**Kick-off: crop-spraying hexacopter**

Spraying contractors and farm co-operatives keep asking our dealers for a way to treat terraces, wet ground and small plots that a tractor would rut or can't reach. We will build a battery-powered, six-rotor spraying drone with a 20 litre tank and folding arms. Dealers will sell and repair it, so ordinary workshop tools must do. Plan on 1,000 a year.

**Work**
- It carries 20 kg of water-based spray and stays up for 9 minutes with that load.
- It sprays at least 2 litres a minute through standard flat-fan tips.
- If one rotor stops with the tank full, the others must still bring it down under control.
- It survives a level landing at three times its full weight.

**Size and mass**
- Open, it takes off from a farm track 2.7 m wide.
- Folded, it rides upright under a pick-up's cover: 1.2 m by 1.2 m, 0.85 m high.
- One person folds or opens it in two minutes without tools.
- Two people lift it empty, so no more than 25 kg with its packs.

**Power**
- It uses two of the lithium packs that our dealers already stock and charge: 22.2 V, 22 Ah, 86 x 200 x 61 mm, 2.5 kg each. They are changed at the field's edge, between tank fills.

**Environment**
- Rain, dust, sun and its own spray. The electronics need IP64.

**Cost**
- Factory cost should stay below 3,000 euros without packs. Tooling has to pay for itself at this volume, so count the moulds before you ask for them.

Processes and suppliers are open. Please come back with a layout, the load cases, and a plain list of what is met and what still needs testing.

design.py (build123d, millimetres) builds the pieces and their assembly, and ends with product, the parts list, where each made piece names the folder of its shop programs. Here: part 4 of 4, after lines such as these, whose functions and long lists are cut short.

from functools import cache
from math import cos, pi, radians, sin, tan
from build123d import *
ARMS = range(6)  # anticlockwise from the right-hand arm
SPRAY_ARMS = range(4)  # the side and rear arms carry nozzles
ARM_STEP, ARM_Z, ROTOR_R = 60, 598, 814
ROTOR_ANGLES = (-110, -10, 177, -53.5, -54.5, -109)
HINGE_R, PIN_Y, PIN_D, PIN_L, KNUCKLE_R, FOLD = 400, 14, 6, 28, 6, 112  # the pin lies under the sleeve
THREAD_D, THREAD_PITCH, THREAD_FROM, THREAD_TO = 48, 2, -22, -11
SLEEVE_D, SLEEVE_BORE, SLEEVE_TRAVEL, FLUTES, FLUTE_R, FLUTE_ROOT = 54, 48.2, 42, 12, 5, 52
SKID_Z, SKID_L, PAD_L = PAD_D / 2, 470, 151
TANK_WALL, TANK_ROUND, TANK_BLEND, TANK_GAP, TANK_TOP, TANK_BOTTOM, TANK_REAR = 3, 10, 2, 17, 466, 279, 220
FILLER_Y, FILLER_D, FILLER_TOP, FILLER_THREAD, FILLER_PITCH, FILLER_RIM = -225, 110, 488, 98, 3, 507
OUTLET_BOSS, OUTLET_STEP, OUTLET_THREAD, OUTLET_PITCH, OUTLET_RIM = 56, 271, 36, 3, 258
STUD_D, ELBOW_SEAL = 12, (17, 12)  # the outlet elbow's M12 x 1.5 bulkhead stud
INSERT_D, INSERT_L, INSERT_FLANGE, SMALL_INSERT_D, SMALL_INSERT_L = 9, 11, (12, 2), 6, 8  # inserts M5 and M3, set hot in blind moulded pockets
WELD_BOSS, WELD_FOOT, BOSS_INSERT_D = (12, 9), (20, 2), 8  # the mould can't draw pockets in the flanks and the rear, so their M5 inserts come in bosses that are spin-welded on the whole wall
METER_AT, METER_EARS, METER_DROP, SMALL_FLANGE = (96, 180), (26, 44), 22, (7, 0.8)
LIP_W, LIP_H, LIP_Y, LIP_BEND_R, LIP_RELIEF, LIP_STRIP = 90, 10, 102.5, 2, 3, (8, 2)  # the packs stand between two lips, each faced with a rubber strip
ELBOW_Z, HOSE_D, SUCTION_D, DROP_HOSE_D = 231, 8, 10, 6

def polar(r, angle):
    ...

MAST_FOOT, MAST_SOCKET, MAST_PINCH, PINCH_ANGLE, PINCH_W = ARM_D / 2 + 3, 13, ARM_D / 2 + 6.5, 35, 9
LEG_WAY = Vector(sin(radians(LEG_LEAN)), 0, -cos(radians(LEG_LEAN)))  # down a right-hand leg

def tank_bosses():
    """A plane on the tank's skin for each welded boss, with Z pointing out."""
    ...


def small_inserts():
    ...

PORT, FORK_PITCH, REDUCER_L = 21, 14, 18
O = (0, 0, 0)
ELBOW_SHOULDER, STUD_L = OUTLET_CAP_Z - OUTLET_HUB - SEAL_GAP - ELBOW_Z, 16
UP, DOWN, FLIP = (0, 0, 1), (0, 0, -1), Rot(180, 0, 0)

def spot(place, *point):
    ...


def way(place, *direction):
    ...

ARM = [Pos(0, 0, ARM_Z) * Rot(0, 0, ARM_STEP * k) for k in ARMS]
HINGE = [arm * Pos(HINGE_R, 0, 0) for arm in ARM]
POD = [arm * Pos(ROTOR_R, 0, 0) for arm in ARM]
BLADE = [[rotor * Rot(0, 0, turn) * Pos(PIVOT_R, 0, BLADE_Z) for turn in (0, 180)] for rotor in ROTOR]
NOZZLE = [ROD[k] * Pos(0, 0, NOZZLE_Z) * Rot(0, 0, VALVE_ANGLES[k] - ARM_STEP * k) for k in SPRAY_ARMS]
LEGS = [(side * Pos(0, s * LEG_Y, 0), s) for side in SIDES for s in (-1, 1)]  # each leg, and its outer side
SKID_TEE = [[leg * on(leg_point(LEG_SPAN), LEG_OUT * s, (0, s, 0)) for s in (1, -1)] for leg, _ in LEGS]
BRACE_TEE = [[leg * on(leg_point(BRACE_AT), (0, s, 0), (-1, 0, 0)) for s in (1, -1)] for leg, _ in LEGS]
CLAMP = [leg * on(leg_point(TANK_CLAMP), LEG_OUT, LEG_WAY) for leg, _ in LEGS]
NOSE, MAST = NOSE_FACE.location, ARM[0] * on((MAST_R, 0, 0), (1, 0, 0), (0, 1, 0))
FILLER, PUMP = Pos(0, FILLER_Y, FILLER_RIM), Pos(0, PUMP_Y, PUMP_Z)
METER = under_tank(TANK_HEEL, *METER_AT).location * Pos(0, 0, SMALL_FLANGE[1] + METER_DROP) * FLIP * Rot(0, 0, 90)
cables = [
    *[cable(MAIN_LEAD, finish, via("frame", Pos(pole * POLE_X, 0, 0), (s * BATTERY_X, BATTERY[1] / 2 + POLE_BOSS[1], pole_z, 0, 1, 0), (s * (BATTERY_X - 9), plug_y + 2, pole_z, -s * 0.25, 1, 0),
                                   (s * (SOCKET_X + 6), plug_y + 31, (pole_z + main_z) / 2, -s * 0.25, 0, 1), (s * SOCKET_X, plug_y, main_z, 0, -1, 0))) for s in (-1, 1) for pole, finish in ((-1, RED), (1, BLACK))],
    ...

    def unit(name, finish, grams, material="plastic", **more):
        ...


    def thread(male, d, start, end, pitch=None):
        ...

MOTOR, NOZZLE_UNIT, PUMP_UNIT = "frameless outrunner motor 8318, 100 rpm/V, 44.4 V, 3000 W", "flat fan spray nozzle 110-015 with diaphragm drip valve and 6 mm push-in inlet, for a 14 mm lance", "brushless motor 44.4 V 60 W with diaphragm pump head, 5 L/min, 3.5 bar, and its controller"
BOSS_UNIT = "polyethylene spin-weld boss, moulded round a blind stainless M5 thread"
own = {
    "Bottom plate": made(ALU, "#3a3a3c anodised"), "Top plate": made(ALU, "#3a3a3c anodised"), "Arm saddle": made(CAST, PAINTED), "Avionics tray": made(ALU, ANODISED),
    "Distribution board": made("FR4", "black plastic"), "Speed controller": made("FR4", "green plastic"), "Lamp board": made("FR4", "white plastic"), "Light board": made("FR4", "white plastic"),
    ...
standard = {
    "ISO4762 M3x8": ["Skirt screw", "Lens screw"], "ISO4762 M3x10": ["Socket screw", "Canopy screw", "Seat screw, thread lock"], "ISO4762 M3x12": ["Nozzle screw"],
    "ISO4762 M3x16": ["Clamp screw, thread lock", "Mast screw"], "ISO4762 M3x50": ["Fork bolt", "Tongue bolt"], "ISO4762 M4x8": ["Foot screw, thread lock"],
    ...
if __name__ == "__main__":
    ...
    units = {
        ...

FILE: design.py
        "Auxiliary socket": unit("XT30 board socket, 15 A", "#e8a317 plastic", 1), "Auxiliary plug": unit("XT30 plug, 15 A", "#e8a317 plastic", 1),
        "Main socket": unit("QS12 keyed two-pole anti-spark socket, 250 A, 400 A peak", "black plastic", 45), "Main plug": unit("QS12 keyed two-pole anti-spark plug, 250 A, 400 A peak", "black plastic", 38),
        "Flight controller": unit("agricultural flight controller with inertial sensor, barometer and a measuring input for 30 V either way, 5 V 5 W", "#2b2e30 paint", 87, "aluminium"), "Power module": unit("power module, 44.4 V to 5 V 3 A, which reports its input voltage", "black plastic", 41),
        "Radio receiver": unit("2.4 GHz control and video receiver with two stub antennas, 5 V", "dark grey plastic", 36), "Bus hub": unit("CAN hub with converter, 44.4 V to 12 V 2 A", "black plastic", 35),
        "Positioning antenna": unit("GNSS antenna with compass, 5 V", "black plastic", 45), "Camera": unit("pilot's camera 12 V 1 W", "#101012 plastic", 8), "Lamp lens": unit("LED lens 19 mm, 30 degrees", "white plastic", 4, "acrylic"),
        "Battery": unit("lithium polymer battery 6S 22.2 V 22 Ah 25C with protection board and thermistor", "#55565a plastic", 2500), "Battery strap": unit("hook-and-loop strap 25 mm", "black fabric", 14, "webbing", flexible=True),
        "Nozzle body": unit(NOZZLE_UNIT, "black plastic", 28, "PA6"), "Nozzle cap": unit(NOZZLE_UNIT, "#14966e plastic", 7, "acetal (POM)"), "Nozzle tip": unit(NOZZLE_UNIT, "#14966e plastic", 2, "acetal (POM)"),
        "Hose reducer": unit("push fitting, reducer 8 to 6", "black plastic", 5), "Y piece": unit("push fitting, Y piece 8", "black plastic", 13), "Pressure elbow": unit("push fitting, elbow 8", "white plastic", 8),
        "Suction elbow": unit("push fitting, elbow 10", "#20202c plastic", 11), "Outlet elbow": unit("push fitting, bulkhead elbow 10 with M12 x 1.5 stud", "black plastic", 16, threads=[thread(True, STUD_D, (0, 0, ELBOW_SHOULDER + 3), (0, 0, ELBOW_SHOULDER + STUD_L), 1.5)]),
        "Flow meter": unit("turbine flow meter 0.3 to 6 L/min, 5 V", "white plastic", 25), "Pump": unit(PUMP_UNIT, "black plastic", 300), "Pump rotor": unit(PUMP_UNIT, "steel", 88, "steel"),
        "Strainer": unit("filler strainer 88, 50 mesh", "light grey plastic", 30, "PP"), "Breather": unit("tank breather valve, snap-in", "black rubber", 1, "silicone"),
        "Lip strip": unit("self-adhesive rubber strip 8 x 2, cut to length", "black rubber", 1.6, "rubber EPDM"), "Cable tie": unit("cable tie 4.8", "black plastic", 1, "PA6", flexible=True), "Skid plug": unit("ribbed tube plug for 18 x 1.5", "black plastic", 3, "LDPE"),
        "Tank boss": unit(BOSS_UNIT, "#e6e6e6 plastic", 1, "HDPE"), "Boss insert": unit(BOSS_UNIT, "stainless steel", 2, "stainless steel 304", threads=[thread(False, 5, (0, 0, WELD_BOSS[1]), (0, 0, 1.8))]),
        "Tank insert": unit("blind flanged heat-set insert M5, knurled and barbed, stainless", "stainless steel", 5, "stainless steel 304", threads=[thread(False, 5, (0, 0, INSERT_FLANGE[1]), (0, 0, 1 - INSERT_L))]),
        "Small insert": unit("blind flanged heat-set insert M3, knurled and barbed, stainless", "stainless steel", 1.5, "stainless steel 304", threads=[thread(False, 3, (0, 0, SMALL_FLANGE[1]), (0, 0, 1 - SMALL_INSERT_L))]),
    }
    pieces = {**{name: {"folder": name.lower().replace(" ", "_"), **piece} for name, piece in own.items()}, **{name: {"bought": size, **({} if "BEARING" in size else {"finish": "stainless steel", "material": "stainless steel 304"})} for size, names in standard.items() for name in names}, **units}

    def one(name, k=0):
        return f"{name}-{k + 1}"

    def some(name, n, k=0):
        """The k-th set of n copies."""
        return [one(name, k * n + i) for i in range(n)]

    def blade(k, i):
        return one(("Blade CCW", "Blade CW")[k % 2], k // 2 * 2 + i)

    # ------------------------------------------------------------ what moves, and what holds
    bodies, joints, stops, drives = {"frame": []}, [], [], []
    UNLOCKED = 360 * SLEEVE_TRAVEL / THREAD_PITCH
    HAND = [1 if k % 2 == 0 else -1 for k in ARMS]

    def turn_to(k, angle):
        """The rotor's value at which its first blade stands at that angle to the arm."""
        return HAND[k] * (angle + ARM_STEP * k - ROTOR_ANGLES[k]) % 360

    def each(name, value):
        return {f"{name} {k + 1}": value(k) if callable(value) else value for k in ARMS}

    def blades(angle):
        return {f"blade {k + 1}{letter}": s * angle for k in ARMS for letter, s in (("a", 1), ("b", -1))}

    STOWED = {**each("rotor", lambda k: turn_to(k, 90)), **blades(90)}  # all blades lie along their arms
    BLADE_SWING = (-139, 133)  # back to the seat, forward to the bar

    for k in ARMS:
        n, nxt = k + 1, (k + 1) % 6
        bodies[f"sleeve {n}"] = [one("Lock sleeve", k)]
        bodies[f"arm {n}"] = [
            *[one(name, k) for name in ("Hinge tongue", "Hinge pin", "Sleeve O-ring", "Carbon tube", "Lead bung", "Tongue bolt", "Tongue nut", "Pod base", "Pod clamp", "Pod cover", "Pod gasket", "Thermal pad", "Speed controller", "Pod lens", "Light board", "Stator carrier", "Motor stator", "Motor winding", "Outer spacer")],
            *[copy for name, count in (("Phase grommet", 3), ("Collar screw, thread lock", 2), ("Clamp screw, thread lock", 4), ("Cover screw, thread lock", 4), ("Lens screw", 2), ("Motor screw, thread lock", 4), ("Bearing outer ring", 2)) for copy in some(name, count, k)],
            *([*[one(name, k) for name in ("Rod socket", "Drop rod", "Nozzle body", "Nozzle cap", "Nozzle tip", "Nozzle screw", "Nozzle nut", "Hose reducer")], *some("Rod screw, thread lock", 2, k), one("Cable tie", 2 * k + 1)] if k in SPRAY_ARMS else [])]
        bodies[f"rotor {n}"] = [
            *[one(name, k) for name in ("Bell cap", "Rotor yoke", "Motor magnets", "Motor shaft", "Inner spacer", "End washer", "End screw, thread lock", "Propeller seat", "Propeller bar")],
            *[copy for name, count in (("Bearing inner ring", 2), ("Seat screw, thread lock", 4), ("Pivot bush", 2), ("Friction washer", 4), ("Disc spring", 2), ("Blade bolt, thread lock", 2)) for copy in some(name, count, k)]]
        joints += [
            {"name": f"lock {n}", "type": "screw", "on": "frame", "moves": f"sleeve {n}", "at": spot(HINGE[k], *O), "axis": way(HINGE[k], -1, 0, 0), "pitch": THREAD_PITCH, "range": [0, UNLOCKED], "comes_out": True},
            # the arms fold round the body one after the other; the sleeve locks an open arm, and the spring pin, which turns tightly in the fork's lugs with about 2.2 N m, holds a folded one
            {"name": f"fold {n}", "type": "hinge", "on": "frame", "moves": f"arm {n}", "at": spot(HINGE[k], 0, PIN_Y, 0), "axis": UP, "range": [0, FOLD], "holds_by": [one("Hinge pin", k), one("Hinge fork", k)],
             "after": {f"lock {n}": UNLOCKED, f"lock {nxt + 1}": UNLOCKED, **STOWED, f"fold {nxt + 1}": 85}},
            {"name": f"rotor {n}", "type": "hinge", "on": f"arm {n}", "moves": f"rotor {n}", "at": spot(POD[k], *O), "axis": (0, 0, HAND[k])}]
        for i, letter in enumerate("ab"):
            bodies[f"blade {n}{letter}"] = [blade(k, i)]
            joints.append({"name": f"blade {n}{letter}", "type": "hinge", "on": f"rotor {n}", "moves": f"blade {n}{letter}", "at": spot(BLADE[k][i], *O), "axis": UP, "range": sorted(HAND[k] * end for end in BLADE_SWING),
                           "holds_by": [one("Friction washer", 4 * k + 2 * i + 1), blade(k, i)]})
        stops.append({"joint": f"lock {n}", "at": 0, "between": [one("Lock sleeve", k), one("Hinge tongue", k)]})
        stops += [{"joint": f"fold {n}", "at": at, "between": [one("Hinge tongue", k), one("Hinge fork", k)]} for at in (0, FOLD)]
        drives.append({"joint": f"rotor {n}", "by": [one("Motor stator", k), one("Motor magnets", k)], "rated": 3.4, "peak": 6.5, "speed": 4440 * 6})  # the speed is that without load
    bodies.update({"pump rotor": ["Pump rotor-1"], "filler cap": ["Filler cap-1", "Filler seal-1", "Breather-1"]})
    joints += [{"name": "pump", "type": "hinge", "on": "frame", "moves": "pump rotor", "at": spot(PUMP, *O), "axis": UP},
               {"name": "filler cap", "type": "screw", "on": "frame", "moves": "filler cap", "at": spot(FILLER, *O), "axis": UP, "pitch": FILLER_PITCH, "range": [0, 2160], "comes_out": True}]
    drives.append({"joint": "pump", "by": ["Pump-1", "Pump rotor-1"], "rated": 0.19, "peak": 0.4, "speed": 3000 * 6})

    joins = [
        *[[copy, "Top plate-1", "press"] for copy in some("Shell nut", 6) + some("Tray standoff", 4)], *[[copy, "Bottom plate-1", "press"] for copy in some("Board standoff", 3)],
        *[[copy, "Bottom plate-1", "snap"] for copy in ["Large grommet-1", *some("Small grommet", 2), "Sense grommet-1", *some("Blanking plug", 8)]], *[[copy, "Avionics tray-1", "snap"] for copy in some("Tray grommet", 2)],
        *[[copy, one("Pod base", k), "snap"] for k in ARMS for copy in some("Phase grommet", 3, k)],
        *[join for name, n in (("Arm", 6), ("Auxiliary", 3)) for k in range(n) for join in ([one(f"{name} socket", k), "Distribution board-1", "solder"], [one(f"{name} plug", k), one(f"{name} socket", k), "press"])],
        *[[one("Main plug", i), one("Main socket", i), "press"] for i in (0, 1)], ["Canopy gasket-1", "Skirt-1", "glue"], ["Belly gasket-1", "Bottom plate-1", "glue"],
        ["Bus hub-1", "Top plate-1", "glue"], *[[copy, "Avionics tray-1", "glue"] for copy in ("Flight controller-1", "Power module-1", "Radio receiver-1")],  # on damping foam tape, which peels off
        *[[copy, "Camera housing-1", "glue"] for copy in ("Camera-1", *some("Lamp lens", 2))],
        ["Mast clamp-1", "Root tube-1", "clamp"], ["Antenna mast-1", "Mast clamp-1", "glue"], ["Positioning antenna-1", "Antenna mast-1", "glue"],
        *[[one(a, k), one(b, k), how] for k in ARMS for a, b, how in (
            ("Arm boot", "Root tube", "press"), ("Hinge fork", "Root tube", "glue"), ("Hinge pin", "Hinge tongue", "press"), ("Carbon tube", "Hinge tongue", "glue"), ("Pod base", "Carbon tube", "clamp"), ("Pod clamp", "Carbon tube", "clamp"),
            ("Light board", "Pod lens", "glue"), ("Pod gasket", "Pod cover", "glue"), ("Motor stator", "Stator carrier", "glue"), ("Lead bung", "Carbon tube", "press"), ("Rotor yoke", "Bell cap", "glue"), ("Motor magnets", "Rotor yoke", "glue"), ("Motor shaft", "Bell cap", "press"))],
        *[join for k in ARMS for i in (2 * k, 2 * k + 1) for join in (
            [one("Arm saddle", i), one("Root tube", k), "clamp"], [one("Bearing outer ring", i), one("Stator carrier", k), "press"], [one("Bearing inner ring", i), one("Motor shaft", k), "press"])],
        *[join for k in SPRAY_ARMS for join in ([one("Drop rod", k), one("Rod socket", k), "glue"], [one("Nozzle body", k), one("Drop rod", k), "clamp"],
                                                [one("Cable tie", 2 * k), one("Root tube", k), "tie"], [one("Cable tie", 2 * k + 1), one("Carbon tube", k), "tie"])],
        *[[half, tube, "clamp"] for k in range(4) for half in (one("Brace tee A", k), one("Brace tee B", k)) for tube in (one("Leg", k), one("Cross brace", (0, 1, 1, 0)[k]))],
        *[[half, tube, "clamp"] for k in range(4) for half in some("Skid tee", 2, k) for tube in (one("Leg", k), one("Skid", k // 2))],
        *[[one("Tank clamp", k), one("Leg", k), "clamp"] for k in range(4)],
        *[[one(name, k), one("Skid", k // 2), "press"] for k in range(4) for name in ("Skid pad", "Skid plug")],
        *[[copy, "Tank-1", "weld"] for copy in some("Tank boss", 12)], *[[copy, "Tank-1", "press"] for copy in (*some("Tank insert", 4), *some("Small insert", 6))], ["Strainer-1", "Tank-1", "rests"],
        *[[copy, "Battery plate-1", "glue"] for copy in some("Battery pad", 2) + some("Lip strip", 2)], ["Breather-1", "Filler cap-1", "snap"], ["Filler seal-1", "Filler cap-1", "press"],
        *[[strap_copy, other, "tie"] for strap_copy in some("Battery strap", 2) for other in ("Battery plate-1", *some("Battery", 2))],  # closed by hook and loop
    ]

    # ------------------------------------------------------------ order of assembly
    def put(copies, side=None, travel=40, **more):
        copies = [copies] if isinstance(copies, str) else list(copies)
        return {"put": copies, **({"from": list(side), "travel": travel} if side else {}), **more}

    def saddle_screws(upper):
        return [copy for k in ARMS for copy in some("Saddle screw, thread lock", 4, 2 * k + upper)]

    def arm_steps(k):
        out, inward = way(ARM[k], 1, 0, 0), way(ARM[k], -1, 0, 0)
        return [{"group": f"arm {k + 1}", "steps": [
            put(one("Hinge tongue", k)), put(one("Sleeve O-ring", k), in_place="opened"),  # stretched over the pilot
            put(one("Hinge fork", k), inward), put(one("Hinge pin", k), UP), put(one("Lock sleeve", k), inward, 130), put(one("Root tube", k), inward, 80), put(one("Carbon tube", k), out, 60),
            put([one("Fork bolt", k), one("Tongue bolt", k)], UP, 60), put([one("Fork nut", k), one("Tongue nut", k)], DOWN),
            *[put(one("Collar screw, thread lock", 2 * k + i), way(ARM[k], 0, s, 0)) for i, s in enumerate((-1, 1))],
            *([put("Mast clamp-1", inward, 220), put("Mast screw-1", way(MAST, *polar(1, PINCH_ANGLE - 90), 0)), put("Mast nut-1", way(MAST, *polar(1, PINCH_ANGLE + 90), 0), 10)] if k == 0 else []),
            put(one("Arm boot", k), inward, 130),
            *[put(one(name, 2 * k + i), side) for name in ("Arm saddle", "Saddle bolt, thread lock") for i, side in enumerate((DOWN, UP))]]}, put(f"@arm {k + 1}", UP, 60)]

    def pod_steps(k):
        """The harness comes through the base's wall and is soldered to the controller, which then goes up over the motor's three leads; these are soldered from below before the cover goes on.
        The pod comes to its arm with that harness, whose plugs are drawn through from the outer end. The leads' holes in the wall, the lens and the clamp's split are closed with silicone sealant"""
        lower, upper = ([one("Bearing outer ring", 2 * k + i), one("Bearing inner ring", 2 * k + i)] for i in (0, 1))
        return [
            {"group": f"bell {k + 1}", "steps": [put(one("Bell cap", k)), put(one("Rotor yoke", k), DOWN), put(one("Motor magnets", k), DOWN), put(one("Motor shaft", k), UP)]},
            {"group": f"cover {k + 1}", "steps": [put(one("Pod cover", k)), put(one("Thermal pad", k), UP), put(one("Pod gasket", k), UP)]},
            {"group": f"lens {k + 1}", "steps": [put(one("Pod lens", k)), put(one("Light board", k), UP)]},
            {"group": f"base {k + 1}", "steps": [put(one("Pod base", k)), put(some("Phase grommet", 3, k), UP, 10)]},
            {"group": f"pod {k + 1}", "steps": [
                put(one("Stator carrier", k)), put(upper, DOWN), put([one("Outer spacer", k), one("Inner spacer", k)], DOWN), put(lower, DOWN), put([one("Motor stator", k), one("Motor winding", k)], UP),
                put(f"@bell {k + 1}", UP), put(one("End washer", k), DOWN), put(one("End screw, thread lock", k), DOWN), put(f"@base {k + 1}", DOWN), put(some("Motor screw, thread lock", 4, k), DOWN),
                put(one("Speed controller", k), DOWN), put(f"@cover {k + 1}", DOWN), put(some("Cover screw, thread lock", 4, k), DOWN), put(f"@lens {k + 1}", DOWN), put(some("Lens screw", 2, k), DOWN)]},
            put(one("Lead bung", k), way(ARM[k], 1, 0, 0)), put(f"@pod {k + 1}", DOWN, 80), put(one("Pod clamp", k), UP), put(some("Clamp screw, thread lock", 4, k), UP)]

    def leg_steps(k):
        leg, s = LEGS[k]
        outer, inner = way(leg, 0, s, 0), way(leg, 0, -s, 0)
        return [put(one("Leg", k), way(leg, *LEG_WAY)), put(one("Leg bolt", k), outer), put(one("Leg nut", k), inner, 15), put(one("Stay bolt", k), outer), put(one("Stay nut", k), inner, 15)]

    def propeller_steps(k):
        washers = some("Friction washer", 4, k)
        return [put(one("Propeller seat", k), UP), put(some("Seat screw, thread lock", 4, k), UP), put(some("Pivot bush", 2, k), UP), put(washers[0::2], UP), put([blade(k, 0), blade(k, 1)], UP), put(washers[1::2], UP),
                put(some("Disc spring", 2, k), UP), put(one("Propeller bar", k), UP), put(some("Blade bolt, thread lock", 2, k), UP)]

    # Leads are drawn in and hoses pushed home as their ends go on; neither is a step
    order = [
        put("Bottom plate-1"), put(some("Board standoff", 3), DOWN), put(["Large grommet-1", *some("Small grommet", 2), "Sense grommet-1"], UP, 10), put(some("Blanking plug", 8), DOWN, 10), put("Belly gasket-1", UP),
        put(some("Leg socket", 4), DOWN), put(some("Foot screw, thread lock", 8), UP),
        put(some("Stay A", 2) + some("Stay B", 2), DOWN, 10), put(some("Stay screw", 4), DOWN, 15), put(some("Stay foot nut", 4), UP),
        put(some("Main socket", 2), DOWN), put(some("Socket screw", 4), DOWN), put(some("Socket nut", 4), UP),
        {"group": "power board", "steps": [put("Distribution board-1"), put(some("Arm socket", 6) + some("Auxiliary socket", 3), UP)]}, put("@power board", UP), put(some("Board screw", 3), UP),
        *[step for k in ARMS for step in arm_steps(k)], put(saddle_screws(0), DOWN),
        {"group": "deck", "steps": [put("Top plate-1"), put(some("Shell nut", 6), DOWN), put(some("Tray standoff", 4), DOWN)]}, put("@deck", UP), put(saddle_screws(1), UP),
        *[step for k in ARMS for step in pod_steps(k)], put(some("Arm plug", 6) + some("Auxiliary plug", 3), UP),
        {"group": "tray", "steps": [put("Avionics tray-1"), put(some("Tray grommet", 2), UP, 10)]}, put("@tray", UP), put(some("Tray screw", 4), UP), put(["Flight controller-1", "Power module-1", "Radio receiver-1", "Bus hub-1"], UP),
        {"group": "nose", "steps": [put("Camera housing-1"), put(some("Lamp lens", 2), way(NOSE, *UP)), put("Camera-1", way(NOSE, *DOWN)), put("Lamp board-1", way(NOSE, *DOWN))]},
        {"group": "skirt", "steps": [put("Skirt-1"), put("@nose", way(NOSE, *UP)), put(some("Housing screw", 2), way(NOSE, *DOWN)), put("Canopy gasket-1", UP)]},
        put("@skirt", UP, 110), put(some("Skirt screw", 2), UP), put("Canopy-1", UP, 60), put(some("Sealing washer", 4), UP, 60), put(some("Canopy screw", 4), UP, 60), put("Antenna mast-1", UP), put("Positioning antenna-1", UP),
        *[step for k in range(4) for step in leg_steps(k)],
        {"group": "filler cap", "steps": [put("Filler cap-1"), put("Filler seal-1", DOWN), put("Breather-1", UP)]},
        {"group": "outlet", "steps": [put("Outlet elbow-1"), put("Elbow seal-1", UP), put("Outlet cap-1", UP), put("Elbow nut-1", UP)]},
        {"group": "tank", "steps": [
            put("Tank-1"), *[put([one("Tank boss", i), one("Boss insert", i)], plane.z_dir, 20) for i, plane in enumerate(tank_bosses())], put(some("Tank insert", 4), UP, 20),
            *[put(one("Small insert", i), plane.z_dir, 20) for i, plane in enumerate(small_inserts())],
            put("Flow meter-1", way(METER, *DOWN)), put(some("Meter screw", 2), way(METER, *DOWN)),
            put("Outlet seal-1", DOWN), put("@outlet", DOWN), put(["Pump-1", "Pump rotor-1"], (0, 1, 0)), put(some("Pump screw", 4), (0, 1, 0)),
            put("Battery plate-1", UP), put(some("Plate washer", 4), UP), put(some("Plate screw", 4), UP), put(some("Battery pad", 2) + some("Lip strip", 2), UP), put("Strainer-1", UP, 110), put("@filler cap", UP)]},
        *[put(one("Tank clamp", k), way(CLAMP[k], 1, 0, 0), 430) for k in range(4)], put("@tank", DOWN, 480), *[put(some("Tank screw", 2, k), way(CLAMP[k], *UP)) for k in range(4)],
        *[put(one("Brace tee " + "BBAA"[k], k), (0, -1, 0), 20) for k in range(4)], put("Cross brace-1", (0, 1, 0)), put("Cross brace-2", (0, 1, 0)),
        *[step for k in range(4) for step in (put(one("Brace tee " + "AABB"[k], k), (0, 1, 0), 20), put(some("Brace screw", 2, k), way(BRACE_TEE[k][0], *UP), 20))],
        *[put(one("Skid tee", 2 * k + 1), way(SKID_TEE[k][1], *UP), 20) for k in range(4)], *[put(one("Skid", k), way(SKID_TEE[2 * k][0], *UP), 30) for k in range(2)],
        *[step for k in range(4) for step in (put(one("Skid tee", 2 * k), way(SKID_TEE[k][0], *UP), 20), *[put(some("Skid screw", 2, 2 * k + i), way(SKID_TEE[k][i], *UP), 20) for i in (0, 1)])],
        *[put(one(name, k), way(LEGS[k][0], 0, LEGS[k][1], 0), travel) for k in range(4) for name, travel in (("Skid pad", PAD_L + 10), ("Skid plug", 20))],
        put(some("Rod socket", 4), DOWN), put(some("Rod screw, thread lock", 8), DOWN), put(some("Drop rod", 4), DOWN, 50), *[put([one(name, k) for name in ("Nozzle body", "Nozzle cap", "Nozzle tip")], DOWN) for k in SPRAY_ARMS],
        *[put(one(name, k), way(NOZZLE[k], 0, s, 0), 20) for k in SPRAY_ARMS for name, s in (("Nozzle screw", -1), ("Nozzle nut", 1))], put("Pump plug-1", (-1, 0, 0)),
        put(some("Hose reducer", 4), DOWN), put(["Suction elbow-1", "Pressure elbow-1", "Y piece-1"], DOWN), put("Y piece-2", (1, 0, 0)), put("Y piece-3", (-1, 0, 0)), put(some("Cable tie", 8), in_place="tied"),
        put(some("Battery", 2), path=[[0, 0, LIP_H - 1], [0, 330, 0]]), put(some("Battery strap", 2), in_place="tied"), put(some("Main plug", 2), (0, 1, 0)),
        *[step for k in ARMS for step in propeller_steps(k)],
    ]

    show = [{"light": True, "seconds": 0.3}, {"move": {**each("rotor", lambda k: 2520 + turn_to(k, 90)), "pump": 2880}, "seconds": 3, "steady": True},
            {"move": {**blades(90), **each("lock", UNLOCKED)}, "seconds": 1}, {"move": each("fold", FOLD), "seconds": 1.4}, {"move": each("fold", 0), "seconds": 1}, {"move": {**blades(0), **each("lock", 0)}, "seconds": 0.8}]

    product = {
        "name": "Crop spraying hexacopter drone", "yearly": 1000, "pieces": pieces, "bodies": bodies, "joins": joins, "joints": joints, "stops": stops, "drives": drives, "cables": cables, "order": order, "show": show,
        "tools": [{"on": "Tank-1", "at": [0, 0, TANK_TOP], "payload_kg": 20}], "balances": True,
        "carries": [{"on": ["Tank-1"], "newtons": 200}],
        # IP64 is that of the body, whose bay and canopy are one room behind two gaskets, and of the pods and cased units; the motors are open, with varnished windings
        "spec": {"grams": 22000, "volts": 44.4, "watts": 5000, "run_hours": 0.15, "ip": 64, "use": "drone, outdoor", "rpm": 4000,
                 "loads": [{"on": "Pod base-1", "newtons": 147, "way": UP}],  # one rotor at full thrust
                 "flows": [{"of": "water", "bar": 0.02, "in": [0, 0, OUTLET_STEP + 2 * TANK_WALL], "out": [PORT - 4, 0, ELBOW_Z], "bore": 6}]},  # from the tank's sump into the suction hose
    }
